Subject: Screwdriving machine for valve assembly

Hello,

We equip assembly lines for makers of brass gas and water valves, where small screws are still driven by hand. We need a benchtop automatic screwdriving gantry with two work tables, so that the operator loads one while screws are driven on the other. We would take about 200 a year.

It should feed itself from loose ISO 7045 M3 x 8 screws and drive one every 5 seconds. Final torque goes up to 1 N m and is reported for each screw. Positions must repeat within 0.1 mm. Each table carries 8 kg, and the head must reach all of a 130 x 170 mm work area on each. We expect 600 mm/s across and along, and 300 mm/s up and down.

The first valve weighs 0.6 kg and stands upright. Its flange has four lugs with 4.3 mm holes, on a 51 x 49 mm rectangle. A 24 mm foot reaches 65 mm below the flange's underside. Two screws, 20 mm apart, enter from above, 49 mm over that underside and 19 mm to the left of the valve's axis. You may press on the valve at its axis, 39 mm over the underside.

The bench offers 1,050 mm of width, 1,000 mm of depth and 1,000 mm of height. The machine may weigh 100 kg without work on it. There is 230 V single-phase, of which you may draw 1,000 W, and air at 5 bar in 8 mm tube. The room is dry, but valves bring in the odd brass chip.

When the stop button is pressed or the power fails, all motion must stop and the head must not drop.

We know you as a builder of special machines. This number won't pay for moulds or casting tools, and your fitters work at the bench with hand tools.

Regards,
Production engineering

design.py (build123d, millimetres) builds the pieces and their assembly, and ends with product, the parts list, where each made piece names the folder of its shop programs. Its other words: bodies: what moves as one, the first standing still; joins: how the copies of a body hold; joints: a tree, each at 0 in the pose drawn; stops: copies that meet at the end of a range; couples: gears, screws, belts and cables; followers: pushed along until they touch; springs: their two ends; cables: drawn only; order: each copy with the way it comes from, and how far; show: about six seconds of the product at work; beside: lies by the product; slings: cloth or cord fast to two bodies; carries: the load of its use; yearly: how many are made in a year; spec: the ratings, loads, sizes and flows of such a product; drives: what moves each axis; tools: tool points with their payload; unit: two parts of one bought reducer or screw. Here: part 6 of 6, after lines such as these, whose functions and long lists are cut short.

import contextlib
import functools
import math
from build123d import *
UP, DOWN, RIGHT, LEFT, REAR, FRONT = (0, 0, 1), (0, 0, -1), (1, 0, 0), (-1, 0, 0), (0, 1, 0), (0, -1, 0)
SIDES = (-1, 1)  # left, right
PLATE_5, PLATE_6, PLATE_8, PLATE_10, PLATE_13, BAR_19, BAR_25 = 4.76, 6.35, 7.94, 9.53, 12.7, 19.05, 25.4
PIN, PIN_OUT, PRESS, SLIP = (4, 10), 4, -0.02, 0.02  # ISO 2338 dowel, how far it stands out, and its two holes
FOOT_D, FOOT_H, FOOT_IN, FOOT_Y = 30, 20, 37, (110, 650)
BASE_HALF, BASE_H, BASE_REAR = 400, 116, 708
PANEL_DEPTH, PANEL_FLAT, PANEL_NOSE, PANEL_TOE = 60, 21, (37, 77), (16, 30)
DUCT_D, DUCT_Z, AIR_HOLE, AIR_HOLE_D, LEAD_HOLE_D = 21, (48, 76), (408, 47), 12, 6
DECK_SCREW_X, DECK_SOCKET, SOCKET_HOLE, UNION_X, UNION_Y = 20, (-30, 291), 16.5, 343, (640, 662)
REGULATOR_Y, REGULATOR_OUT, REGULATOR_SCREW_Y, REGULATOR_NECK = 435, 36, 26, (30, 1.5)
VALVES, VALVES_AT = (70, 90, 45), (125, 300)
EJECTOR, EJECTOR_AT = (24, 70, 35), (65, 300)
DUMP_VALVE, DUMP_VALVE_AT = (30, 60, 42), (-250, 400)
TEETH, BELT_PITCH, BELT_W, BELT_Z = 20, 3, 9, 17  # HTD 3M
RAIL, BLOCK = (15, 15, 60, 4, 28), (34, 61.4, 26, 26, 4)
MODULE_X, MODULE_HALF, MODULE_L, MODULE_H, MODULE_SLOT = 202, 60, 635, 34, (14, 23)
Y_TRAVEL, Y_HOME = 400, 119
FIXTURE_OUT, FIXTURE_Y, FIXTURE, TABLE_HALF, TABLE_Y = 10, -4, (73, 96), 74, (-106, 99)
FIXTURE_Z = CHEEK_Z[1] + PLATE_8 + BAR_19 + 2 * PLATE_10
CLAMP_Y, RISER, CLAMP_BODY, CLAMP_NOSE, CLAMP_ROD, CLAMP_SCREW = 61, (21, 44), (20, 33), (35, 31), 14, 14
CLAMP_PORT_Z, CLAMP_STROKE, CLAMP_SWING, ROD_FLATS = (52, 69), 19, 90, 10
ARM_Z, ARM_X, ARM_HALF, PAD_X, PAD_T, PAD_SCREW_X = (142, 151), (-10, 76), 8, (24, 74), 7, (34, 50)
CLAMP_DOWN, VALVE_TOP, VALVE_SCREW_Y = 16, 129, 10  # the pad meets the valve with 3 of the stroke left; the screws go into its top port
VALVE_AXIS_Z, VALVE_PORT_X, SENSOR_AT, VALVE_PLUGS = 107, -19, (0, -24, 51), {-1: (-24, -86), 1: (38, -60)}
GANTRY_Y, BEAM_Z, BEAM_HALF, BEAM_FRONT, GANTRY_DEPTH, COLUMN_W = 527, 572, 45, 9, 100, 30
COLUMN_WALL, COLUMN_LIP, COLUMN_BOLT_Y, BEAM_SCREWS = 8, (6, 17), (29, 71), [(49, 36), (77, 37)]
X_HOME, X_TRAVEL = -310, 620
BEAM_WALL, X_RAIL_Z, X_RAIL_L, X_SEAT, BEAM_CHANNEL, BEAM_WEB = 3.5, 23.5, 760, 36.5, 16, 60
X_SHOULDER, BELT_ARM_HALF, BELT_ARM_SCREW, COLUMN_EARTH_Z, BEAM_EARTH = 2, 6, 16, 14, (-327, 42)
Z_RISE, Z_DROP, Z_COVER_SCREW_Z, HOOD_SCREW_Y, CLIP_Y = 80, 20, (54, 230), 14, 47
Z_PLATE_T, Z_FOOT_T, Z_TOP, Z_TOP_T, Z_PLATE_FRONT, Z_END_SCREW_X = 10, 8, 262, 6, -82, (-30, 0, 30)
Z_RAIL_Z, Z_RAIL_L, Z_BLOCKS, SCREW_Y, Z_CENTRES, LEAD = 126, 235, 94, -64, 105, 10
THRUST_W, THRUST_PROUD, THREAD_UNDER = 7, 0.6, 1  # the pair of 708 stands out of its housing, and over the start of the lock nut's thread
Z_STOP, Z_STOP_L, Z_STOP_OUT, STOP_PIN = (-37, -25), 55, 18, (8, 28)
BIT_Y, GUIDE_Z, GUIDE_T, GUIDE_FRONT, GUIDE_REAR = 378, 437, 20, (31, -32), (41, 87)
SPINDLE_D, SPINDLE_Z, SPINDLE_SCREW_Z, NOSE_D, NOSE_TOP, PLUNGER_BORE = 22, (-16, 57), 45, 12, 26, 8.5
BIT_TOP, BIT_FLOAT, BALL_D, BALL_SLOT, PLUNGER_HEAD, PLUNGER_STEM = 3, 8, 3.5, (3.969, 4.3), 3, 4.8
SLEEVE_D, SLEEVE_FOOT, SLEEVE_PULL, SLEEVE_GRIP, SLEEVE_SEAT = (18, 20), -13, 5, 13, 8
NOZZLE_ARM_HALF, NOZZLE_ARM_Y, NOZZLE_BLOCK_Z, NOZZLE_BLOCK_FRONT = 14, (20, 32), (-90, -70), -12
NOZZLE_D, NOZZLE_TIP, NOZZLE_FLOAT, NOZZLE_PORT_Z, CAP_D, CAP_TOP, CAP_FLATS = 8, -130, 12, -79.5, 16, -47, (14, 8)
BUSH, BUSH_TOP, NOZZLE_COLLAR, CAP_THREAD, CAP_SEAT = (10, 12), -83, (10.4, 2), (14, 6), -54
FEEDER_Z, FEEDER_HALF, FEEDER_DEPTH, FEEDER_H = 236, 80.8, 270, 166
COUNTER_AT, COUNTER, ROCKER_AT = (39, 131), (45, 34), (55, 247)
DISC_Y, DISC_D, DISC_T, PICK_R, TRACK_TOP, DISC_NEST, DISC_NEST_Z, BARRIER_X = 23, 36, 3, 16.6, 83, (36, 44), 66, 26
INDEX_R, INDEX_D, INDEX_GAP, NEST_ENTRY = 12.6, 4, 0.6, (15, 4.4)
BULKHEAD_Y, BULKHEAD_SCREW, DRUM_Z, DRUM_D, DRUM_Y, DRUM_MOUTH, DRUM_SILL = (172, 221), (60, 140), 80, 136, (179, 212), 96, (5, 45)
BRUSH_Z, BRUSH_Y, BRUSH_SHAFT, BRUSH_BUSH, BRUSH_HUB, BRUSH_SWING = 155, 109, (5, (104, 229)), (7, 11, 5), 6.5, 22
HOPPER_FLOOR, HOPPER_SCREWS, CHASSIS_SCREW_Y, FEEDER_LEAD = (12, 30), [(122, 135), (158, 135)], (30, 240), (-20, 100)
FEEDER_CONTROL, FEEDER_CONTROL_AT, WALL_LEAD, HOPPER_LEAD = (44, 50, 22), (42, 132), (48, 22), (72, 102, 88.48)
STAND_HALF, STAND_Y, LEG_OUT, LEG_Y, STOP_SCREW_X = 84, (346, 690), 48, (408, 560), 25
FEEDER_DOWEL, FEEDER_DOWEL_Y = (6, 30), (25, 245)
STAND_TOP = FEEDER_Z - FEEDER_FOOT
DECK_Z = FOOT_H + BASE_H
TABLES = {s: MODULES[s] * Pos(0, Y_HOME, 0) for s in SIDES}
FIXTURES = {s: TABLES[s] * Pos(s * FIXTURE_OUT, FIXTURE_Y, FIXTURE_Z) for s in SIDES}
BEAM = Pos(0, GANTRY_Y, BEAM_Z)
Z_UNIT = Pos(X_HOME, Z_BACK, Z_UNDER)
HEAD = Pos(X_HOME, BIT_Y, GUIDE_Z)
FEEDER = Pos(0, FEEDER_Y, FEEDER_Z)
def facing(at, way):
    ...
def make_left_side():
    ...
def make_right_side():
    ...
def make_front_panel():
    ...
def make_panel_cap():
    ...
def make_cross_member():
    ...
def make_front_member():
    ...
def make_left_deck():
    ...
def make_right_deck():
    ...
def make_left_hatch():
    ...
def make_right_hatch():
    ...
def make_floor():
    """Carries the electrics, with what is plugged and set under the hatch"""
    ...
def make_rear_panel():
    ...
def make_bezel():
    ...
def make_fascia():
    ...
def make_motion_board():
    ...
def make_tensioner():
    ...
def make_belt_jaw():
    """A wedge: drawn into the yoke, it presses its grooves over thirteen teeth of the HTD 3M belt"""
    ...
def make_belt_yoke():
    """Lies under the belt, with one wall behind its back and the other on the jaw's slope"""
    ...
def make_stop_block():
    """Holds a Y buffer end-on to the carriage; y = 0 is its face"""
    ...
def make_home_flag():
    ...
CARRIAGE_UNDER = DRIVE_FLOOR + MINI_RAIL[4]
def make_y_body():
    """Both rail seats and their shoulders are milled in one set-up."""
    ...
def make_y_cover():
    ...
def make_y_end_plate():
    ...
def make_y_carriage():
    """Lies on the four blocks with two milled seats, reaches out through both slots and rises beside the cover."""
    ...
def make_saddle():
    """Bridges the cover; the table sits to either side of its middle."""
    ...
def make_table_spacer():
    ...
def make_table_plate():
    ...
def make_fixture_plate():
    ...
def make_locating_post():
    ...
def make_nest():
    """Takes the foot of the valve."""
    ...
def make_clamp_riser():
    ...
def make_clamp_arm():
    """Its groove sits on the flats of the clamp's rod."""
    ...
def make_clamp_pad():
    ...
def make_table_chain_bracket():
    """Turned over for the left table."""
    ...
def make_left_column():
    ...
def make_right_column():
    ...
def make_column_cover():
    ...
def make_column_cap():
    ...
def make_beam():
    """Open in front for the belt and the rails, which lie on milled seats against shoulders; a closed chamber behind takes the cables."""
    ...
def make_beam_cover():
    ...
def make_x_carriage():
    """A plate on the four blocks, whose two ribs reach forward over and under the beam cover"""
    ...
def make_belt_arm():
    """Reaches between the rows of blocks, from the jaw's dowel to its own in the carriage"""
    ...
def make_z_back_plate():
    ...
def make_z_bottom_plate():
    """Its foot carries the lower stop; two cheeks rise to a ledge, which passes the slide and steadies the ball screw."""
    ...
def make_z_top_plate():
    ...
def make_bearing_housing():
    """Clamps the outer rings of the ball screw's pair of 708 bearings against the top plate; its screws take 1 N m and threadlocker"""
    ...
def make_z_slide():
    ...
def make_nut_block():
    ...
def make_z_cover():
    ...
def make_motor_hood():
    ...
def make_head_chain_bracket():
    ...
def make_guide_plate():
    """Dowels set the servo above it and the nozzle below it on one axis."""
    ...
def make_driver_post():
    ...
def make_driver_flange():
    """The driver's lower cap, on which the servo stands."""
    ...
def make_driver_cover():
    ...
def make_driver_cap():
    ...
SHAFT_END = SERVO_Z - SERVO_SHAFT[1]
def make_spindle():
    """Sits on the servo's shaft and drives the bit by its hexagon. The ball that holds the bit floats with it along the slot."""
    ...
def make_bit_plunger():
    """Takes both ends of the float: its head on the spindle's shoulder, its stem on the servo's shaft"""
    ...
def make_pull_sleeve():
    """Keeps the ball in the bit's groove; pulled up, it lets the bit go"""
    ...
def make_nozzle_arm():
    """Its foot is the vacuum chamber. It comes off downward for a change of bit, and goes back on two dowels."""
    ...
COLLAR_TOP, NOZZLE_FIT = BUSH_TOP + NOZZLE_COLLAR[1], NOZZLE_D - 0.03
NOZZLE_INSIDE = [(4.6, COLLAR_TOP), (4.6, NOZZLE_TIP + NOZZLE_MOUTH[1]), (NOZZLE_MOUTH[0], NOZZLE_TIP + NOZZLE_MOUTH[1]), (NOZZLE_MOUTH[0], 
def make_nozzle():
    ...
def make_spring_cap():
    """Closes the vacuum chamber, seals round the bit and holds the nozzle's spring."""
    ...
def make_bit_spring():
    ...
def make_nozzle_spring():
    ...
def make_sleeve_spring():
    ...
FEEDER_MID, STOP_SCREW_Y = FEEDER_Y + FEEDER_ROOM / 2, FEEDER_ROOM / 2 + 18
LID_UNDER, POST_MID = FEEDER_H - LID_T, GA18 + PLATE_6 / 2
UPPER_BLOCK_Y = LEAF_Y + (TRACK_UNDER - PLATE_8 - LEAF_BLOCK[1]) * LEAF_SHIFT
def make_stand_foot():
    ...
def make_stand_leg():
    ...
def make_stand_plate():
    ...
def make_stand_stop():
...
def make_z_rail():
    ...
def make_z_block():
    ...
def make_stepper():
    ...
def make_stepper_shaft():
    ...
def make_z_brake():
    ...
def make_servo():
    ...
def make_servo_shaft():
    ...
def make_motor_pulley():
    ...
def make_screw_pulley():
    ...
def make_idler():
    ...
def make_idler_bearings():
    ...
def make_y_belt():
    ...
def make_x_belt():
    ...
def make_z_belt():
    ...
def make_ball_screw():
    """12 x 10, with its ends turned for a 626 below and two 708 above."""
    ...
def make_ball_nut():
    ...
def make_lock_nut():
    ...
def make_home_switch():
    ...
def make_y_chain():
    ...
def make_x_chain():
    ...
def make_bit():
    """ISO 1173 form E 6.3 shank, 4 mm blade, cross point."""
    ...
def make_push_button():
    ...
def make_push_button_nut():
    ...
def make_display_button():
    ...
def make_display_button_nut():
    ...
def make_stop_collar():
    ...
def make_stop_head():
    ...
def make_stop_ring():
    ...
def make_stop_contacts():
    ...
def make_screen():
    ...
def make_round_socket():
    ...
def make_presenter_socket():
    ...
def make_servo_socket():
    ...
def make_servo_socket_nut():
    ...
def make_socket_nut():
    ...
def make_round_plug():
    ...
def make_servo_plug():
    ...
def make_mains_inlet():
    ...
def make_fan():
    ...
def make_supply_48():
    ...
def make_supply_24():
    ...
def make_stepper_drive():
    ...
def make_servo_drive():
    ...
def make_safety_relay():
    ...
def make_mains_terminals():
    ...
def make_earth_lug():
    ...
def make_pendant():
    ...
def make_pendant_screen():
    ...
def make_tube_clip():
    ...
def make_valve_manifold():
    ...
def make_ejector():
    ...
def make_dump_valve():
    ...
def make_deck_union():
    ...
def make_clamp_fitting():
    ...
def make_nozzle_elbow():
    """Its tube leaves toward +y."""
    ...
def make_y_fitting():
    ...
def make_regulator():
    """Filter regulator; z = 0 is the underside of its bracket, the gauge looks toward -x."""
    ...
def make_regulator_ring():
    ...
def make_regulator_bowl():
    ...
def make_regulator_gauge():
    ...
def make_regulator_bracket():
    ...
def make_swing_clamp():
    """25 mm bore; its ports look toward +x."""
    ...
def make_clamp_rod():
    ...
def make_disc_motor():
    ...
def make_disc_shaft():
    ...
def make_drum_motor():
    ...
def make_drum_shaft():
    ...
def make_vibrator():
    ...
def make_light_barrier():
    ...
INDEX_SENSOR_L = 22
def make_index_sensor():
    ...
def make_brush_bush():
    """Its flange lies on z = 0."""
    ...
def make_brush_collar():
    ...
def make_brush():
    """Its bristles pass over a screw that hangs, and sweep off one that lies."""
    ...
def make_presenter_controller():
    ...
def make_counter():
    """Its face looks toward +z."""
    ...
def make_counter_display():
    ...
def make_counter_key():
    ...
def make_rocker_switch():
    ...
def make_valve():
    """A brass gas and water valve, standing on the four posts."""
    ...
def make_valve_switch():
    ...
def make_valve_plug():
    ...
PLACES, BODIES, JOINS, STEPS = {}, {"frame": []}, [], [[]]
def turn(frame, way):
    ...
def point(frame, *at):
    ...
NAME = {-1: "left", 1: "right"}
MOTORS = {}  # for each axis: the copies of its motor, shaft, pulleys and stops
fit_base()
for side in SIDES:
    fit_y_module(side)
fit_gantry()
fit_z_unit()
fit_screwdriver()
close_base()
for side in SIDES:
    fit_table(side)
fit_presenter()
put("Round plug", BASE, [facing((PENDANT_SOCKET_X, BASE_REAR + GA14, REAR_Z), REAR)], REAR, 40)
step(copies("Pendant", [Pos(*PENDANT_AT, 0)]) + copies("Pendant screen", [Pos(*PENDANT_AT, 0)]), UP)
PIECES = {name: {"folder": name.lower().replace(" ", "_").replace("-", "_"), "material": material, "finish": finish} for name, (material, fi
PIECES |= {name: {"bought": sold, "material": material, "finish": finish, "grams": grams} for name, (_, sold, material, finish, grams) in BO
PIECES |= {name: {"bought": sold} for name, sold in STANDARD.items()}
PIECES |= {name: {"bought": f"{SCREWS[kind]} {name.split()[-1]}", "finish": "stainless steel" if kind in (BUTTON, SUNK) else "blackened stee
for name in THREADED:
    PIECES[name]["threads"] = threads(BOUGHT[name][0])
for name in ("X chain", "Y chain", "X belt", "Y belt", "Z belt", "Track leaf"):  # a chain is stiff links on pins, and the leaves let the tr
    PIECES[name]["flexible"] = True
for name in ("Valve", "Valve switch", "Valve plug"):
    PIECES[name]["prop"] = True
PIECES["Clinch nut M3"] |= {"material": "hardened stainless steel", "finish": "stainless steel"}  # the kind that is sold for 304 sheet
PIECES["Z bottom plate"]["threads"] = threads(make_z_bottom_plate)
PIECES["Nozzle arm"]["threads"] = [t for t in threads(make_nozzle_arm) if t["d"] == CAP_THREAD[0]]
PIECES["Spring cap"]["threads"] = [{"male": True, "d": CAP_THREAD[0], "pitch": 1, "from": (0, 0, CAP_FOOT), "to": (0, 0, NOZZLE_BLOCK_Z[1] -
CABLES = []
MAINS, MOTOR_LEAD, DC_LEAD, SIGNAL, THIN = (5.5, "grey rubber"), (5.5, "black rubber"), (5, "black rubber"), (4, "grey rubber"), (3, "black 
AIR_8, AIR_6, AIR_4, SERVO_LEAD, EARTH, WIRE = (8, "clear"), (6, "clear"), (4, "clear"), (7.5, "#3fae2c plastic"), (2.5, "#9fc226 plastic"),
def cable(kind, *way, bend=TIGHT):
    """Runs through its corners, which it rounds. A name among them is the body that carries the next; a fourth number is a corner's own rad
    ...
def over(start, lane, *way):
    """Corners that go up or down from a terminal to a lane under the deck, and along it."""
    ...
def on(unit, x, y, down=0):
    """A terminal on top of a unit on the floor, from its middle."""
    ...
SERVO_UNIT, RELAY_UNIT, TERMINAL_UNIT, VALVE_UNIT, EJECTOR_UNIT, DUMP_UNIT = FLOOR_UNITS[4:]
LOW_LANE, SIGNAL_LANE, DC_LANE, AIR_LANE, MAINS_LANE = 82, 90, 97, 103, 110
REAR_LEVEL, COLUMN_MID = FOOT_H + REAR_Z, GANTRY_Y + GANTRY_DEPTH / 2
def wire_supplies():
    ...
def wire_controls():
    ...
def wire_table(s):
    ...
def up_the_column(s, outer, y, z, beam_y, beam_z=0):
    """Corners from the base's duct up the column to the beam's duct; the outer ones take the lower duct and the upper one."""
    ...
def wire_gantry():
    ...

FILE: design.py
def earth_gantry():
    """Both columns and the beam each have a wire of their own from the earth bar."""
    duct, lug = FOOT_H + DUCT_Z[0] + 5.5, BASE_HALF + COLUMN_WALL + 2
    for s in SIDES:
        cable(EARTH, *over(on(TERMINAL_UNIT, -10, -17 + 4 * s), DC_LANE, (s * 310, COLUMN_MID)), (s * 345, COLUMN_MID, duct), (s * (lug + 9), COLUMN_MID, duct),
              (s * (lug + 0.5), COLUMN_MID, duct - 19), (s * lug, COLUMN_MID, FOOT_H + COLUMN_EARTH_Z + 14))
    (low, high), (x, y) = up_the_column(-1, False, 0, 5, 0, 6), BEAM_EARTH
    over_the_edge = [point(BEAM, x, y + along, z) for along, z in ((34, high[2] - BEAM_Z), (34, BEAM_HALF + 12), (19, BEAM_HALF + 2), (14, BEAM_HALF + 2))]
    cable(EARTH, *over(on(TERMINAL_UNIT, -10, -8), low[2], (-310, low[1])), low, high, (x - 40, *high[1:]), *over_the_edge)


def pipe_air():
    elbow, level = (-BASE_HALF - REGULATOR_OUT, AIR_HOLE[0]), FOOT_H + AIR_HOLE[1]
    (x, _), half, manifold = DUMP_VALVE_AT, DUMP_VALVE[0] / 2, VALVES_AT[0] + VALVES[0] / 2
    cable(AIR_8, (*elbow, DECK_Z - 43), (*elbow, level), (x - half, elbow[1], level))
    cable(AIR_8, *((*at, level) for at in ((x + half, elbow[1]), (x + 45, elbow[1]), (x + 45, 357), (manifold + 30, 357), (manifold + 30, VALVES_AT[1]), (manifold, VALVES_AT[1]))))
    cable(AIR_6, on(VALVE_UNIT, -VALVES[0] / 2, -10, 25), on(EJECTOR_UNIT, EJECTOR[0] / 2, -10, 15))


def wire_presenter():
    at, (x, y), top = lambda *p: point(FEEDER, *p), FEEDER_CONTROL_AT, PLATE_8 + FEEDER_CONTROL[2]
    lead = lambda kind, *way: cable(kind, *(at(*p) for p in way))
    cable((4, "black rubber"), (*DECK_SOCKET, DECK_Z + 34), (*DECK_SOCKET, DECK_Z + 58, 22), (*at(*FEEDER_LEAD, 0)[:2], DECK_Z + 30, 22), at(*FEEDER_LEAD, top - 8), at(x - FEEDER_CONTROL[0] / 2, y - 18, top - 8))
    rim, in_line = FEEDER_HALF - 2.3, lambda across: (across, HOPPER_LEAD[1], HOPPER_LEAD[0] + HOPPER_LEAD[2] - across)
    lead(WIRE, (x + 16, y - 20, top), (x + 16, y - 20, top + 14), (rim, HOPPER_LEAD[1], 68), in_line(rim), in_line(COUNTER_AT[0] + 6), (COUNTER_AT[0] + 6, HOPPER_LEAD[1], COUNTER_AT[1] - 8))
    for k, way in enumerate(([(ROCKER_AT[0], ROCKER_AT[1], WALL_LEAD[1] + 25), (*ROCKER_AT, FEEDER_H - 12)], [(0, BULKHEAD_Y[1] + 36, WALL_LEAD[1]), (0, BULKHEAD_Y[1] + 36, DRUM_Z - 16.5)])):
        side_ = WALL_LEAD[0] + 3 - 6 * k
        lead(THIN, (side_, y + FEEDER_CONTROL[1] / 2, WALL_LEAD[1]), (side_, BULKHEAD_Y[1] + 22, WALL_LEAD[1]), *way)
    front = y - FEEDER_CONTROL[1] / 2
    lead(THIN, (x - 14, front, top - 4), (x - 14, DISC_Y, top - 4), (x - 14, DISC_Y, DISC_NEST_Z - 22), (10, DISC_Y, DISC_NEST_Z - 22))
    lead(THIN, (x - 10, front, top - 8), (x - 10, 90, top - 8), (-19, 90, top - 8), (-19, 90, top + 13), (-19, UPPER_BLOCK_Y + 8, top + 13))
    lead(WIRE, (x - 18, front, top - 8), (x - 18, DISC_Y, top - 8), (-INDEX_R, DISC_Y, top - 8), (-INDEX_R, DISC_Y, TRACK_TOP - DISC_T - INDEX_GAP - INDEX_SENSOR_L))
    for s in SIDES:
        way = [(x + 6 * s, front, top - 4), (x + 6 * s, DISC_Y + 16, top - 4), *[(-BARRIER_X, DISC_Y + 16, top - 4)] * (s < 0)]
        lead(WIRE, *way, (s * BARRIER_X, DISC_Y, top + 4), (s * BARRIER_X, DISC_Y, TRACK_TOP + 6.5), (s * BARRIER_X, POST_MID + 9, TRACK_TOP + 6.5))
    screw_ = (-STOP_SCREW_X, FEEDER_MID - STOP_SCREW_Y - 3.5, STAND_TOP + 14)  # the earthing lead of the stand
    cable(THIN, screw_, (screw_[0], screw_[1] - 20, screw_[2]), (-12, 328, DECK_Z + 1.6), (80, 296, DECK_Z + 1.6), (62, 400, DECK_Z + 1.6), (62, 480, DECK_Z + 30), (62, 480, STAND_TOP - PLATE_10), bend=5)


wire_supplies()
wire_controls()
for side in SIDES:
    wire_table(side)
wire_gantry()
earth_gantry()
pipe_air()
wire_presenter()

if __name__ == "__main__":
    assembly = Compound(children=[
        *[place * make_left_side() for place in PLACES["Left side"]],  # Left side
        *[place * make_right_side() for place in PLACES["Right side"]],  # Right side
        *[place * make_floor() for place in PLACES["Floor"]],  # Floor
        *[place * make_motion_board() for place in PLACES["Motion board"]],  # Motion board
        *[place * make_front_member() for place in PLACES["Front member"]],  # Front member
        *[place * make_cross_member() for place in PLACES["Cross member"]],  # Cross member
        *[place * make_front_panel() for place in PLACES["Front panel"]],  # Front panel
        *[place * make_panel_cap() for place in PLACES["Panel cap"]],  # Panel cap
        *[place * make_left_deck() for place in PLACES["Left deck"]],  # Left deck
        *[place * make_right_deck() for place in PLACES["Right deck"]],  # Right deck
        *[place * make_y_body() for place in PLACES["Y body"]],  # Y body
        *[place * make_tensioner() for place in PLACES["Tensioner"]],  # Tensioner
        *[place * make_belt_yoke() for place in PLACES["Belt yoke"]],  # Belt yoke
        *[place * make_belt_jaw() for place in PLACES["Belt jaw"]],  # Belt jaw
        *[place * make_stop_block() for place in PLACES["Stop block"]],  # Stop block
        *[place * make_y_carriage() for place in PLACES["Y carriage"]],  # Y carriage
        *[place * make_home_flag() for place in PLACES["Home flag"]],  # Home flag
        *[place * make_y_cover() for place in PLACES["Y cover"]],  # Y cover
        *[place * make_y_end_plate() for place in PLACES["Y end plate"]],  # Y end plate
        *[place * make_beam() for place in PLACES["Beam"]],  # Beam
        *[place * make_belt_arm() for place in PLACES["Belt arm"]],  # Belt arm
        *[place * make_x_carriage() for place in PLACES["X carriage"]],  # X carriage
        *[place * make_left_column() for place in PLACES["Left column"]],  # Left column
        *[place * make_right_column() for place in PLACES["Right column"]],  # Right column
        *[place * make_column_cover() for place in PLACES["Column cover"]],  # Column cover
        *[place * make_column_cap() for place in PLACES["Column cap"]],  # Column cap
        *[place * make_beam_cover() for place in PLACES["Beam cover"]],  # Beam cover
        *[place * make_z_back_plate() for place in PLACES["Z back plate"]],  # Z back plate
        *[place * make_z_slide() for place in PLACES["Z slide"]],  # Z slide
        *[place * make_nut_block() for place in PLACES["Nut block"]],  # Nut block
        *[place * make_bearing_housing() for place in PLACES["Bearing housing"]],  # Bearing housing
        *[place * make_z_top_plate() for place in PLACES["Z top plate"]],  # Z top plate
        *[place * make_z_bottom_plate() for place in PLACES["Z bottom plate"]],  # Z bottom plate
        *[place * make_z_cover() for place in PLACES["Z cover"]],  # Z cover
        *[place * make_motor_hood() for place in PLACES["Motor hood"]],  # Motor hood
        *[place * make_head_chain_bracket() for place in PLACES["Head chain bracket"]],  # Head chain bracket
        *[place * make_guide_plate() for place in PLACES["Guide plate"]],  # Guide plate
        *[place * make_driver_flange() for place in PLACES["Driver flange"]],  # Driver flange
        *[place * make_driver_post() for place in PLACES["Driver post"]],  # Driver post
        *[place * make_spindle() for place in PLACES["Spindle"]],  # Spindle
        *[place * make_bit_plunger() for place in PLACES["Bit plunger"]],  # Bit plunger
        *[place * make_bit_spring() for place in PLACES["Bit spring"]],  # Bit spring
        *[place * make_sleeve_spring() for place in PLACES["Sleeve spring"]],  # Sleeve spring
        *[place * make_pull_sleeve() for place in PLACES["Pull sleeve"]],  # Pull sleeve
        *[place * make_driver_cover() for place in PLACES["Driver cover"]],  # Driver cover
        *[place * make_driver_cap() for place in PLACES["Driver cap"]],  # Driver cap
        *[place * make_nozzle_arm() for place in PLACES["Nozzle arm"]],  # Nozzle arm
        *[place * make_nozzle() for place in PLACES["Nozzle"]],  # Nozzle
        *[place * make_nozzle_spring() for place in PLACES["Nozzle spring"]],  # Nozzle spring
        *[place * make_spring_cap() for place in PLACES["Spring cap"]],  # Spring cap
        *[place * make_rear_panel() for place in PLACES["Rear panel"]],  # Rear panel
        *[place * make_left_hatch() for place in PLACES["Left hatch"]],  # Left hatch
        *[place * make_right_hatch() for place in PLACES["Right hatch"]],  # Right hatch
        *[place * make_bezel() for place in PLACES["Bezel"]],  # Bezel
        *[place * make_fascia() for place in PLACES["Fascia"]],  # Fascia
        *[place * make_saddle() for place in PLACES["Saddle"]],  # Saddle
        *[place * make_table_spacer() for place in PLACES["Table spacer"]],  # Table spacer
        *[place * make_table_plate() for place in PLACES["Table plate"]],  # Table plate
        *[place * make_table_chain_bracket() for place in PLACES["Table chain bracket"]],  # Table chain bracket
        *[place * make_fixture_plate() for place in PLACES["Fixture plate"]],  # Fixture plate
        *[place * make_locating_post() for place in PLACES["Locating post"]],  # Locating post
        *[place * make_nest() for place in PLACES["Nest"]],  # Nest
        *[place * make_clamp_riser() for place in PLACES["Clamp riser"]],  # Clamp riser
        *[place * make_clamp_arm() for place in PLACES["Clamp arm"]],  # Clamp arm
        *[place * make_clamp_pad() for place in PLACES["Clamp pad"]],  # Clamp pad
        *[place * make_stand_foot() for place in PLACES["Stand foot"]],  # Stand foot
        *[place * make_stand_leg() for place in PLACES["Stand leg"]],  # Stand leg
        *[place * make_stand_plate() for place in PLACES["Stand plate"]],  # Stand plate
        *[place * make_stand_stop() for place in PLACES["Stand stop"]],  # Stand stop
        *[place * make_presenter_chassis() for place in PLACES["Presenter chassis"]],  # Presenter chassis
        *[place * make_track() for place in PLACES["Track"]],  # Track
        *[place * make_leaf_block() for place in PLACES["Leaf block"]],  # Leaf block
        *[place * make_track_leaf() for place in PLACES["Track leaf"]],  # Track leaf
        *[place * make_leaf_base() for place in PLACES["Leaf base"]],  # Leaf base
        *[place * make_disc_nest() for place in PLACES["Disc nest"]],  # Disc nest
        *[place * make_disc() for place in PLACES["Disc"]],  # Disc
        *[place * make_disc_post() for place in PLACES["Disc post"]],  # Disc post
        *[place * make_hopper() for place in PLACES["Hopper"]],  # Hopper
        *[place * make_hopper_ramp() for place in PLACES["Hopper ramp"]],  # Hopper ramp
        *[place * make_catch_wing() for place in PLACES["Catch wing"]],  # Catch wing
        *[place * make_hopper_wall() for place in PLACES["Hopper wall"]],  # Hopper wall
        *[place * make_drum_wall() for place in PLACES["Drum wall"]],  # Drum wall
        *[place * make_drum() for place in PLACES["Drum"]],  # Drum
        *[place * make_brush_lever() for place in PLACES["Brush lever"]],  # Brush lever
        *[place * make_brush_shaft() for place in PLACES["Brush shaft"]],  # Brush shaft
        *[place * make_brush_arm() for place in PLACES["Brush arm"]],  # Brush arm
        *[place * make_hold_down() for place in PLACES["Hold-down"]],  # Hold-down
        *[place * make_presenter_side() for place in PLACES["Presenter side"]],  # Presenter side
        *[place * make_presenter_front() for place in PLACES["Presenter front"]],  # Presenter front
        *[place * make_disc_cover() for place in PLACES["Disc cover"]],  # Disc cover
        *[place * make_presenter_back() for place in PLACES["Presenter back"]],  # Presenter back
        *[place * make_presenter_lid() for place in PLACES["Presenter lid"]],  # Presenter lid
        *[place * make_foot() for place in PLACES["Foot"]],  # Foot
        *[place * make_regulator_slot_nut() for place in PLACES["Regulator slot nut"]],  # Regulator slot nut
        *[place * make_column_slot_nut() for place in PLACES["Column slot nut"]],  # Column slot nut
        *[place * make_supply_48() for place in PLACES["Motor supply"]],  # Motor supply
        *[place * make_supply_24() for place in PLACES["Control supply"]],  # Control supply
        *[place * make_stepper_drive() for place in PLACES["Stepper drive"]],  # Stepper drive
        *[place * make_servo_drive() for place in PLACES["Servo drive"]],  # Servo drive
        *[place * make_safety_relay() for place in PLACES["Safety relay"]],  # Safety relay
        *[place * make_mains_terminals() for place in PLACES["Mains terminals"]],  # Mains terminals
        *[place * make_valve_manifold() for place in PLACES["Valve manifold"]],  # Valve manifold
        *[place * make_ejector() for place in PLACES["Ejector"]],  # Ejector
        *[place * make_dump_valve() for place in PLACES["Dump valve"]],  # Dump valve
        *[place * make_earth_lug() for place in PLACES["Earth lug"]],  # Earth lug

        *[place * make_standoff() for place in PLACES["Standoff"]],  # Standoff
        *[place * make_push_button() for place in PLACES["Push button"]],  # Push button
        *[place * make_push_button_nut() for place in PLACES["Push button nut"]],  # Push button nut
        *[place * make_stop_collar() for place in PLACES["Stop button collar"]],  # Stop button collar
        *[place * make_stop_head() for place in PLACES["Stop button head"]],  # Stop button head
        *[place * make_stop_ring() for place in PLACES["Stop button ring"]],  # Stop button ring
        *[place * make_stop_contacts() for place in PLACES["Stop button contacts"]],  # Stop button contacts
        *[place * make_deck_union() for place in PLACES["Deck union"]],  # Deck union
        *[place * make_lead_bush() for place in PLACES["Lead bush"]],  # Lead bush
        *[place * make_stepper() for place in PLACES["Stepper"]],  # Stepper
        *[place * make_stepper_shaft() for place in PLACES["Stepper shaft"]],  # Stepper shaft
        *[place * make_z_brake() for place in PLACES["Stepper brake"]],  # Stepper brake
        *[place * make_motor_pulley() for place in PLACES["Motor pulley"]],  # Motor pulley
        *[place * make_idler() for place in PLACES["Idler"]],  # Idler
        *[place * make_idler_bearings() for place in PLACES["Idler bearings"]],  # Idler bearings
        *[place * make_nut_m5() for place in PLACES["Nut M5"]],  # Nut M5
        *[place * make_y_belt() for place in PLACES["Y belt"]],  # Y belt
        *[place * make_dowel(*PIN) for place in PLACES["Dowel"]],  # Dowel
        *[place * make_y_rail() for place in PLACES["Y rail"]],  # Y rail
        *[place * make_y_block() for place in PLACES["Y block"]],  # Y block
        *[place * make_buffer() for place in PLACES["Buffer"]],  # Buffer
        *[place * make_buffer_cap() for place in PLACES["Buffer cap"]],  # Buffer cap
        *[place * make_home_switch() for place in PLACES["Home switch"]],  # Home switch
        *[place * make_x_belt() for place in PLACES["X belt"]],  # X belt
        *[place * make_x_rail() for place in PLACES["X rail"]],  # X rail
        *[place * make_x_block() for place in PLACES["X block"]],  # X block
        *[place * make_mouth_liner() for place in PLACES["Mouth liner"]],  # Mouth liner
        *[place * make_long_bush() for place in PLACES["Long bush"]],  # Long bush
        *[place * make_short_bush() for place in PLACES["Short bush"]],  # Short bush
        *[place * make_air_bush() for place in PLACES["Air bush"]],  # Air bush
        *[place * make_regulator_bracket() for place in PLACES["Regulator bracket"]],  # Regulator bracket
        *[place * make_regulator() for place in PLACES["Regulator"]],  # Regulator
        *[place * make_regulator_ring() for place in PLACES["Regulator ring"]],  # Regulator ring
        *[place * make_regulator_bowl() for place in PLACES["Regulator bowl"]],  # Regulator bowl
        *[place * make_regulator_gauge() for place in PLACES["Regulator gauge"]],  # Regulator gauge
        *[place * make_z_rail() for place in PLACES["Z rail"]],  # Z rail
        *[place * make_z_block() for place in PLACES["Z block"]],  # Z block
        *[place * make_dowel(*STOP_PIN) for place in PLACES["Z stop pin"]],  # Z stop pin
        *[place * make_ball_screw() for place in PLACES["Ball screw"]],  # Ball screw
        *[place * make_ball_nut() for place in PLACES["Ball nut"]],  # Ball nut
        *[place * make_ring(8, 12.5, THRUST_W) for place in PLACES["Thrust bearing inner ring"]],  # Thrust bearing inner ring
        *[place * make_ring(12.56, 22, THRUST_W) for place in PLACES["Thrust bearing outer ring"]],  # Thrust bearing outer ring
        *[place * make_lock_nut() for place in PLACES["Lock nut"]],  # Lock nut
        *[place * make_stepper() for place in PLACES["Z stepper"]],  # Z stepper
        *[place * make_stepper_shaft() for place in PLACES["Z stepper shaft"]],  # Z stepper shaft
        *[place * make_z_brake() for place in PLACES["Z brake"]],  # Z brake
        *[place * make_screw_pulley() for place in PLACES["Screw pulley"]],  # Screw pulley
        *[place * make_z_belt() for place in PLACES["Z belt"]],  # Z belt
        *[place * make_ring(6, 10.2, 6) for place in PLACES["Steady bearing inner ring"]],  # Steady bearing inner ring
        *[place * make_ring(10.26, 19, 6) for place in PLACES["Steady bearing outer ring"]],  # Steady bearing outer ring
        *[place * make_tube_clip() for place in PLACES["Tube clip"]],  # Tube clip
        *[place * make_clinch_nut(3) for place in PLACES["Clinch nut M3"]],  # Clinch nut M3
        *[place * make_x_chain() for place in PLACES["X chain"]],  # X chain
        *[place * make_servo() for place in PLACES["Servo"]],  # Servo
        *[place * make_servo_shaft() for place in PLACES["Servo shaft"]],  # Servo shaft
        *[place * make_bit() for place in PLACES["Bit"]],  # Bit
        *[place * make_ball(BALL_D) for place in PLACES["Chuck ball"]],  # Chuck ball
        *[place * make_circlip() for place in PLACES["Circlip"]],  # Circlip
        *[place * make_servo_socket() for place in PLACES["Servo socket"]],  # Servo socket
        *[place * make_servo_socket_nut() for place in PLACES["Servo socket nut"]],  # Servo socket nut
        *[place * make_ring(NOZZLE_D, BUSH[0] + 0.02, BUSH[1]) for place in PLACES["Nozzle bush"]],  # Nozzle bush
        *[place * make_bit_seal() for place in PLACES["Bit seal"]],  # Bit seal
        *[place * make_ring(4.3, 9, 0.8) for place in PLACES["Seal washer"]],  # Seal washer
        *[place * make_nozzle_elbow() for place in PLACES["Nozzle elbow"]],  # Nozzle elbow
        *[place * make_servo_plug() for place in PLACES["Servo plug"]],  # Servo plug
        *[place * make_y_fitting() for place in PLACES["Y fitting"]],  # Y fitting
        *[place * make_nut_m4() for place in PLACES["Nut M4"]],  # Nut M4
        *[place * make_mains_inlet() for place in PLACES["Mains inlet"]],  # Mains inlet
        *[place * make_fan() for place in PLACES["Fan"]],  # Fan
        *[place * make_round_socket() for place in PLACES["Round socket"]],  # Round socket
        *[place * make_socket_nut() for place in PLACES["Socket nut"]],  # Socket nut
        *[place * make_clinch_nut(4) for place in PLACES["Clinch nut M4"]],  # Clinch nut M4
        *[place * make_presenter_socket() for place in PLACES["Presenter socket"]],  # Presenter socket
        *[place * make_socket_nut() for place in PLACES["Presenter socket nut"]],  # Presenter socket nut
        *[place * make_display_button() for place in PLACES["Display button"]],  # Display button
        *[place * make_display_button_nut() for place in PLACES["Display button nut"]],  # Display button nut
        *[place * make_screen() for place in PLACES["Screen"]],  # Screen
        *[place * make_dowel(6, 16) for place in PLACES["Fixture dowel"]],  # Fixture dowel
        *[place * make_ring(6.03, 10.02, 8) for place in PLACES["Dowel bush"]],  # Dowel bush
        *[place * make_swing_clamp() for place in PLACES["Swing clamp"]],  # Swing clamp
        *[place * make_clamp_rod() for place in PLACES["Swing clamp rod"]],  # Swing clamp rod
        *[place * make_clamp_fitting() for place in PLACES["Clamp fitting"]],  # Clamp fitting
        *[place * make_y_chain() for place in PLACES["Y chain"]],  # Y chain
        *[place * make_valve() for place in PLACES["Valve"]],  # Valve
        *[place * make_valve_switch() for place in PLACES["Valve switch"]],  # Valve switch
        *[place * make_valve_plug() for place in PLACES["Valve plug"]],  # Valve plug
        *[place * make_dowel(*FEEDER_DOWEL) for place in PLACES["Presenter dowel"]],  # Presenter dowel
        *[place * make_feeder_foot() for place in PLACES["Presenter foot"]],  # Presenter foot
        *[place * make_presenter_controller() for place in PLACES["Presenter controller"]],  # Presenter controller
        *[place * make_vibrator() for place in PLACES["Vibrator"]],  # Vibrator
        *[place * make_disc_motor() for place in PLACES["Disc motor"]],  # Disc motor
        *[place * make_disc_shaft() for place in PLACES["Disc motor shaft"]],  # Disc motor shaft
        *[place * make_index_sensor() for place in PLACES["Index sensor"]],  # Index sensor
        *[place * make_sensor_nut() for place in PLACES["Sensor nut"]],  # Sensor nut
        *[place * make_light_barrier() for place in PLACES["Light barrier"]],  # Light barrier
        *[place * make_hopper_bush() for place in PLACES["Hopper bush"]],  # Hopper bush
        *[place * make_brush_bush() for place in PLACES["Brush bush"]],  # Brush bush
        *[place * make_drum_motor() for place in PLACES["Drum motor"]],  # Drum motor
        *[place * make_drum_shaft() for place in PLACES["Drum motor shaft"]],  # Drum motor shaft
        *[place * make_brush_collar() for place in PLACES["Brush collar"]],  # Brush collar
        *[place * make_brush() for place in PLACES["Brush"]],  # Brush
        *[place * make_counter() for place in PLACES["Counter"]],  # Counter
        *[place * make_counter_display() for place in PLACES["Counter display"]],  # Counter display
        *[place * make_counter_key() for place in PLACES["Counter key"]],  # Counter key
        *[place * make_rocker_switch() for place in PLACES["Rocker switch"]],  # Rocker switch
        *[place * make_round_plug() for place in PLACES["Presenter plug"]],  # Presenter plug
        *[place * make_round_plug() for place in PLACES["Round plug"]],  # Round plug
        *[place * make_pendant() for place in PLACES["Pendant"]],  # Pendant
        *[place * make_pendant_screen() for place in PLACES["Pendant screen"]],  # Pendant screen
        *[place * make_button_screw(3, 10) for place in PLACES["Button screw M3x10"]],  # Button screw M3x10
        *[place * make_button_screw(3, 25) for place in PLACES["Button screw M3x25"]],  # Button screw M3x25
        *[place * make_button_screw(3, 5) for place in PLACES["Button screw M3x5"]],  # Button screw M3x5
        *[place * make_button_screw(3, 6) for place in PLACES["Button screw M3x6"]],  # Button screw M3x6
        *[place * make_button_screw(3, 8) for place in PLACES["Button screw M3x8"]],  # Button screw M3x8
        *[place * make_button_screw(4, 10) for place in PLACES["Button screw M4x10"]],  # Button screw M4x10
        *[place * make_button_screw(4, 12) for place in PLACES["Button screw M4x12"]],  # Button screw M4x12
        *[place * make_button_screw(4, 20) for place in PLACES["Button screw M4x20"]],  # Button screw M4x20
        *[place * make_button_screw(4, 6) for place in PLACES["Button screw M4x6"]],  # Button screw M4x6
        *[place * make_button_screw(4, 8) for place in PLACES["Button screw M4x8"]],  # Button screw M4x8
        *[place * make_button_screw(5, 18) for place in PLACES["Button screw M5x18"]],  # Button screw M5x18
        *[place * make_button_screw(5, 25) for place in PLACES["Button screw M5x25"]],  # Button screw M5x25
        *[place * make_cap_screw(2, 8) for place in PLACES["Cap screw M2x8"]],  # Cap screw M2x8
        *[place * make_cap_screw(3, 10) for place in PLACES["Cap screw M3x10"]],  # Cap screw M3x10
        *[place * make_cap_screw(3, 12) for place in PLACES["Cap screw M3x12"]],  # Cap screw M3x12
        *[place * make_cap_screw(3, 16) for place in PLACES["Cap screw M3x16"]],  # Cap screw M3x16
        *[place * make_cap_screw(3, 35) for place in PLACES["Cap screw M3x35"]],  # Cap screw M3x35
        *[place * make_cap_screw(3, 8) for place in PLACES["Cap screw M3x8"]],  # Cap screw M3x8
        *[place * make_cap_screw(4, 10) for place in PLACES["Cap screw M4x10"]],  # Cap screw M4x10
        *[place * make_cap_screw(4, 12) for place in PLACES["Cap screw M4x12"]],  # Cap screw M4x12
        *[place * make_cap_screw(4, 16) for place in PLACES["Cap screw M4x16"]],  # Cap screw M4x16
        *[place * make_cap_screw(4, 20) for place in PLACES["Cap screw M4x20"]],  # Cap screw M4x20
        *[place * make_cap_screw(4, 25) for place in PLACES["Cap screw M4x25"]],  # Cap screw M4x25
        *[place * make_cap_screw(4, 40) for place in PLACES["Cap screw M4x40"]],  # Cap screw M4x40
        *[place * make_cap_screw(4, 8) for place in PLACES["Cap screw M4x8"]],  # Cap screw M4x8
        *[place * make_cap_screw(5, 10) for place in PLACES["Cap screw M5x10"]],  # Cap screw M5x10
        *[place * make_cap_screw(5, 12) for place in PLACES["Cap screw M5x12"]],  # Cap screw M5x12
        *[place * make_cap_screw(5, 16) for place in PLACES["Cap screw M5x16"]],  # Cap screw M5x16
        *[place * make_cap_screw(5, 25) for place in PLACES["Cap screw M5x25"]],  # Cap screw M5x25
        *[place * make_cap_screw(5, 30) for place in PLACES["Cap screw M5x30"]],  # Cap screw M5x30
        *[place * make_cap_screw(5, 35) for place in PLACES["Cap screw M5x35"]],  # Cap screw M5x35
        *[place * make_cap_screw(6, 16) for place in PLACES["Cap screw M6x16"]],  # Cap screw M6x16
        *[place * make_cap_screw(6, 20) for place in PLACES["Cap screw M6x20"]],  # Cap screw M6x20
        *[place * make_cap_screw(8, 16) for place in PLACES["Cap screw M8x16"]],  # Cap screw M8x16
        *[place * make_countersunk_screw(3, 10) for place in PLACES["Countersunk screw M3x10"]],  # Countersunk screw M3x10
        *[place * make_countersunk_screw(3, 12) for place in PLACES["Countersunk screw M3x12"]],  # Countersunk screw M3x12
        *[place * make_countersunk_screw(3, 16) for place in PLACES["Countersunk screw M3x16"]],  # Countersunk screw M3x16
        *[place * make_countersunk_screw(3, 6) for place in PLACES["Countersunk screw M3x6"]],  # Countersunk screw M3x6
        *[place * make_countersunk_screw(4, 20) for place in PLACES["Countersunk screw M4x20"]],  # Countersunk screw M4x20
        *[place * make_countersunk_screw(5, 16) for place in PLACES["Countersunk screw M5x16"]],  # Countersunk screw M5x16
        *[place * make_countersunk_screw(5, 20) for place in PLACES["Countersunk screw M5x20"]],  # Countersunk screw M5x20
        *[place * make_countersunk_screw(5, 65) for place in PLACES["Countersunk screw M5x65"]],  # Countersunk screw M5x65
        *[place * make_hexagon_bolt(5, 55) for place in PLACES["Hexagon bolt M5x55"]],  # Hexagon bolt M5x55
        *[place * make_set_screw(3, 4) for place in PLACES["Set screw M3x4"]],  # Set screw M3x4
        *[place * make_set_screw(4, 4) for place in PLACES["Set screw M4x4"]],  # Set screw M4x4
        *[place * make_set_screw(4, 5) for place in PLACES["Set screw M4x5"]],  # Set screw M4x5
        *[place * make_set_screw(4, 6) for place in PLACES["Set screw M4x6"]],  # Set screw M4x6
        *[place * make_set_screw(5, 5) for place in PLACES["Set screw M5x5"]],  # Set screw M5x5
    ])


def slide(name, on, at, axis, ends, **more):
    return {"name": name, "type": "slide", "on": on, "moves": name, "at": at, "axis": axis, "range": ends, **more}


def hinge(name, on, frame, *at):
    return {"name": name, "type": "hinge", "on": on, "moves": name, "at": point(frame, *at), "axis": turn(frame, UP)}


TABLE_NAMES = [NAME[s] + " table" for s in SIDES]
BELT_AXES = {"x": X_TRAVEL, **{name: Y_TRAVEL for name in TABLE_NAMES}}
DEGREES_A_MM = 360 / (TEETH * BELT_PITCH)
OVER_WORK = BIT_Y - PANEL_DEPTH - Y_HOME - FIXTURE_Y + VALVE_SCREW_Y  # the valve's front screw under the bit
WORK_X = {s: s * (MODULE_X + FIXTURE_OUT) + VALVE_PORT_X - X_HOME for s in SIDES}
ON_WORK = GUIDE_Z + NOZZLE_TIP - DECK_Z - FIXTURE_Z - VALVE_TOP
AT_PICK_UP = GUIDE_Z + NOZZLE_TIP - FEEDER_Z - TRACK_TOP - 1
NOZZLE_BACK, BIT_BACK = 11, 5.8  # with the screw home, the bit presses with 33 N


def drive_a_screw(s, count, meanwhile):
    """Clamp, fetch a screw and drive it."""
    table, clamp = NAME[s] + " table", NAME[s] + " clamp"
    return [{"move": {"z": -Z_RISE, clamp: CLAMP_SWING}, "seconds": 0.35},
            {"move": {"x": -X_HOME, table: OVER_WORK, "disc": 90 * count, "drum": 45 * count, **meanwhile}, "seconds": 0.7},
            {"move": {"z": AT_PICK_UP}, "seconds": 0.3},
            {"move": {"z": -Z_RISE}, "seconds": 0.3},
            {"move": {"x": WORK_X[s]}, "seconds": 0.55},
            {"move": {"z": ON_WORK}, "seconds": 0.2},
            {"move": {"z": ON_WORK + NOZZLE_BACK, "nozzle": NOZZLE_BACK, "bit": BIT_BACK, "spindle": 1440 * count}, "seconds": 0.5},
            {"move": {"z": ON_WORK, "nozzle": 0, "bit": 0}, "seconds": 0.1}]


product = {
    "name": "Benchtop screwdriving gantry with two tables",
    "yearly": 200,
    "pieces": PIECES,
    "bodies": BODIES,
    "joins": JOINS,
    "joints": [
        slide("x", "frame", point(BEAM, X_HOME, X_SEAT - RAIL[1], 0), RIGHT, [0, X_TRAVEL], after={"z": -Z_RISE}),
        slide("z", "x", point(Z_UNIT, 0, -Z_PLATE_T - RAIL[1], Z_BLOCKS), DOWN, [-Z_RISE, Z_DROP]),
        *[slide(NAME[s] + " table", "frame", point(TABLES[s], 0, 0, CARRIAGE_UNDER), REAR, [0, Y_TRAVEL]) for s in SIDES],
        hinge("spindle", "z", HEAD, 0, 0, 0),
        slide("bit", "spindle", point(HEAD, 0, 0, 0), UP, [0, BIT_FLOAT]),
        slide("sleeve", "spindle", point(HEAD, 0, 0, 0), UP, [0, SLEEVE_PULL]),
        slide("nozzle", "z", point(HEAD, 0, 0, BUSH_TOP), UP, [0, NOZZLE_FLOAT]),
        *[hinge(axis + " motor", "frame", MOTORS[axis]["frame"], 0, 0, 0) for axis in BELT_AXES],
        *[hinge(axis + " idler", "frame", MOTORS[axis]["frame"], 0, -MOTORS[axis]["centres"], BELT_Z) for axis in BELT_AXES],
        hinge("z screw", "x", Z_UNIT, 0, SCREW_Y, Z_TOP - THRUST_W),
        hinge("z motor", "x", MOTORS["z"]["frame"], 0, 0, 0),
        *[{"name": NAME[s] + " clamp", "type": "screw", "on": NAME[s] + " table", "moves": NAME[s] + " clamp", "at": point(FIXTURES[s], 0, CLAMP_Y, ARM_Z[0]), "axis": DOWN,
           "pitch": CLAMP_DOWN * 360 / CLAMP_SWING, "range": [0, CLAMP_SWING]} for s in SIDES],
        hinge("disc", "frame", FEEDER, 0, DISC_Y, TRACK_TOP),
        hinge("drum", "frame", FEEDER * facing((0, DRUM_Y[1], DRUM_Z), REAR), 0, 0, 0),
        hinge("brush", "frame", FEEDER * facing((0, LEVER_Y, BRUSH_Z), REAR), 0, 0, 0) | {"range": [0, BRUSH_SWING]},
    ],
    "stops": [
        *[{"joint": axis, "at": at, "between": [MOTORS[axis]["carriage"], buffer]} for axis, travel in BELT_AXES.items() for at, buffer in zip((0, travel), MOTORS[axis]["buffers"])],
        {"joint": "z", "at": -Z_RISE, "between": ["Z slide-1", MOTORS["z"]["buffers"][0]]},
        {"joint": "z", "at": Z_DROP, "between": ["Z stop pin-1", MOTORS["z"]["stop"]]},
        {"joint": "bit", "at": 0, "between": ["Bit plunger-1", "Spindle-1"]},
        {"joint": "bit", "at": BIT_FLOAT, "between": ["Bit plunger-1", "Servo shaft-1"]},
        {"joint": "sleeve", "at": 0, "between": ["Pull sleeve-1", "Circlip-1"]},
        {"joint": "sleeve", "at": SLEEVE_PULL, "between": ["Pull sleeve-1", "Spindle-1"]},
        {"joint": "nozzle", "at": 0, "between": ["Nozzle-1", "Nozzle bush-1"]},
        {"joint": "nozzle", "at": NOZZLE_FLOAT, "between": ["Nozzle-1", "Spring cap-1"]},
    ],
    "couples": [  # on X and Y the jaw is clamped to the belt, and one turn of the pulley moves it 60
        *[{"follows": axis + " motor", "drive": axis, "ratio": DEGREES_A_MM, "between": [MOTORS[axis]["pulley"], MOTORS[axis]["jaw"]], "belt": MOTORS[axis]["belt"]} for axis in BELT_AXES],
        *[{"follows": axis + " idler", "drive": axis + " motor", "between": [MOTORS[axis]["idler"], MOTORS[axis]["pulley"]], "belt": MOTORS[axis]["belt"]} for axis in BELT_AXES],
        {"follows": "z screw", "drive": "z", "ratio": 360 / LEAD, "between": ["Ball screw-1", "Ball nut-1"], "unit": True},
        {"follows": "z motor", "drive": "z screw", "between": [MOTORS["z"]["pulley"], "Screw pulley-1"], "belt": "Z belt-1"},
    ],
    "followers": [{"joint": "brush", "between": ["Brush lever-1", "Drum-1"], "toward": 1}],
    "drives": [  # X and Y ramp at 3.6 m/s2 at most: 46 N for a table with its full load
        *[{"joint": axis, "by": [MOTORS[axis]["motor"], MOTORS[axis]["shaft"]], "rated": 60, "peak": 120, "speed": 600, "brake": True} for axis in BELT_AXES],
        {"joint": "z", "by": [MOTORS["z"]["motor"], MOTORS["z"]["shaft"]], "rated": 230, "peak": 600, "speed": 300, "brake": True},
        {"joint": "spindle", "by": ["Servo-1", "Servo shaft-1"], "rated": 1.27, "peak": 3.8, "speed": 18000},
        *[{"joint": NAME[s] + " clamp", "by": [f"Swing clamp-{k}", f"Swing clamp rod-{k}"], "rated": 1.7, "peak": 2, "speed": 360} for k, s in enumerate(SIDES, 1)],
        {"joint": "disc", "by": ["Disc motor-1", "Disc motor shaft-1"], "rated": 0.008, "peak": 0.016, "speed": 720},
        {"joint": "drum", "by": ["Drum motor-1", "Drum motor shaft-1"], "rated": 0.4, "peak": 1, "speed": 90},
    ],
    "tools": [{"on": "Nozzle-1", "at": point(HEAD, 0, 0, NOZZLE_TIP), "payload_kg": 0.01},
              *[{"on": f"Fixture plate-{k}", "at": point(FIXTURES[s], 0, 0, 0), "payload_kg": 8} for k, s in enumerate(SIDES, 1)]],
    "springs": [{"copy": "Bit spring-1", "from": ["bit", point(HEAD, 0, 0, BIT_TOP + PLUNGER_HEAD)], "to": ["spindle", point(HEAD, 0, 0, SHAFT_END)]},
                {"copy": "Sleeve spring-1", "from": ["sleeve", point(HEAD, 0, 0, SLEEVE_SEAT)], "to": ["spindle", point(HEAD, 0, 0, NOSE_TOP)]},
                {"copy": "Nozzle spring-1", "from": ["nozzle", point(HEAD, 0, 0, COLLAR_TOP)], "to": ["z", point(HEAD, 0, 0, CAP_SEAT - 0.8)]}],
    "slings": [["X chain-1", "frame", "x"], ["Y chain-1", "frame", TABLE_NAMES[0]], ["Y chain-2", "frame", TABLE_NAMES[1]]],  # the chains roll on their bend radius
    # Mains 230 V 4.5 A: fused inlet, terminals, 24 V supply; through two contacts of the safety relay the 48 V supply and the servo driver.
    # Earth: from the bar to the floor, the rear panel, the rear cross member, both columns and the beam, and in the servo's cable to the head.
    # 48 V 7.3 A: four stepper drivers of 4.2 A, each with a cable to its motor. Servo driver 400 W, 8.4 A peak: green hybrid cable with motor cores and a shielded encoder quad.
    # 24 V 6.5 A: safety relay, fan and motion board; from the board four home switches, vacuum switch, buttons, screen, pendant and the servo driver's inputs.
    # The servo driver takes step, direction, enable and a torque of 0 to 10 V, and gives back torque, torque reached and fault; each of its two leads has the board's 0 V.
    # Switched 24 V, through the relay's third contact: all four brakes, dump valve, three valves, and the presenter with its motors, index sensor and light barrier.
    # The stop button's two contacts drop the relay. Whatever the controller does, all motors are then dead, the brakes fall in and the clamps are vented; the board reads the signal contact.
    # Air 5 bar: regulator, dump valve, three valves, two swing clamps and the ejector, whose vacuum goes to the nozzle.
    "cables": CABLES,
    "order": STEPS[0],  # set screws, the idlers' nuts and the track's screws take medium threadlocker
    "beside": ["Pendant-1", "Pendant screen-1"],
    "carries": [{"on": [f"Fixture plate-{k}"], "newtons": 80} for k in (1, 2)],
    "show": [*drive_a_screw(-1, 1, {}), *drive_a_screw(1, 2, {"left table": 0}), {"move": {"z": -Z_RISE, "left clamp": 0}, "seconds": 0.25},
             {"move": {"x": 0, "right table": 0}, "seconds": 1.1}, {"move": {"right clamp": 0}, "seconds": 0.25}],
    "spec": {"grams": 80000, "volts": 230, "watts": 1000,
             "flows": [{"of": "air", "bar": 0.8, "in": point(HEAD, NOZZLE_INSIDE[-1][0] / 2 - 0.5, 0, NOZZLE_TIP + 0.5), "out": point(HEAD, NOZZLE_ARM_HALF + 8.5, -13, NOZZLE_PORT_Z)}]},
}
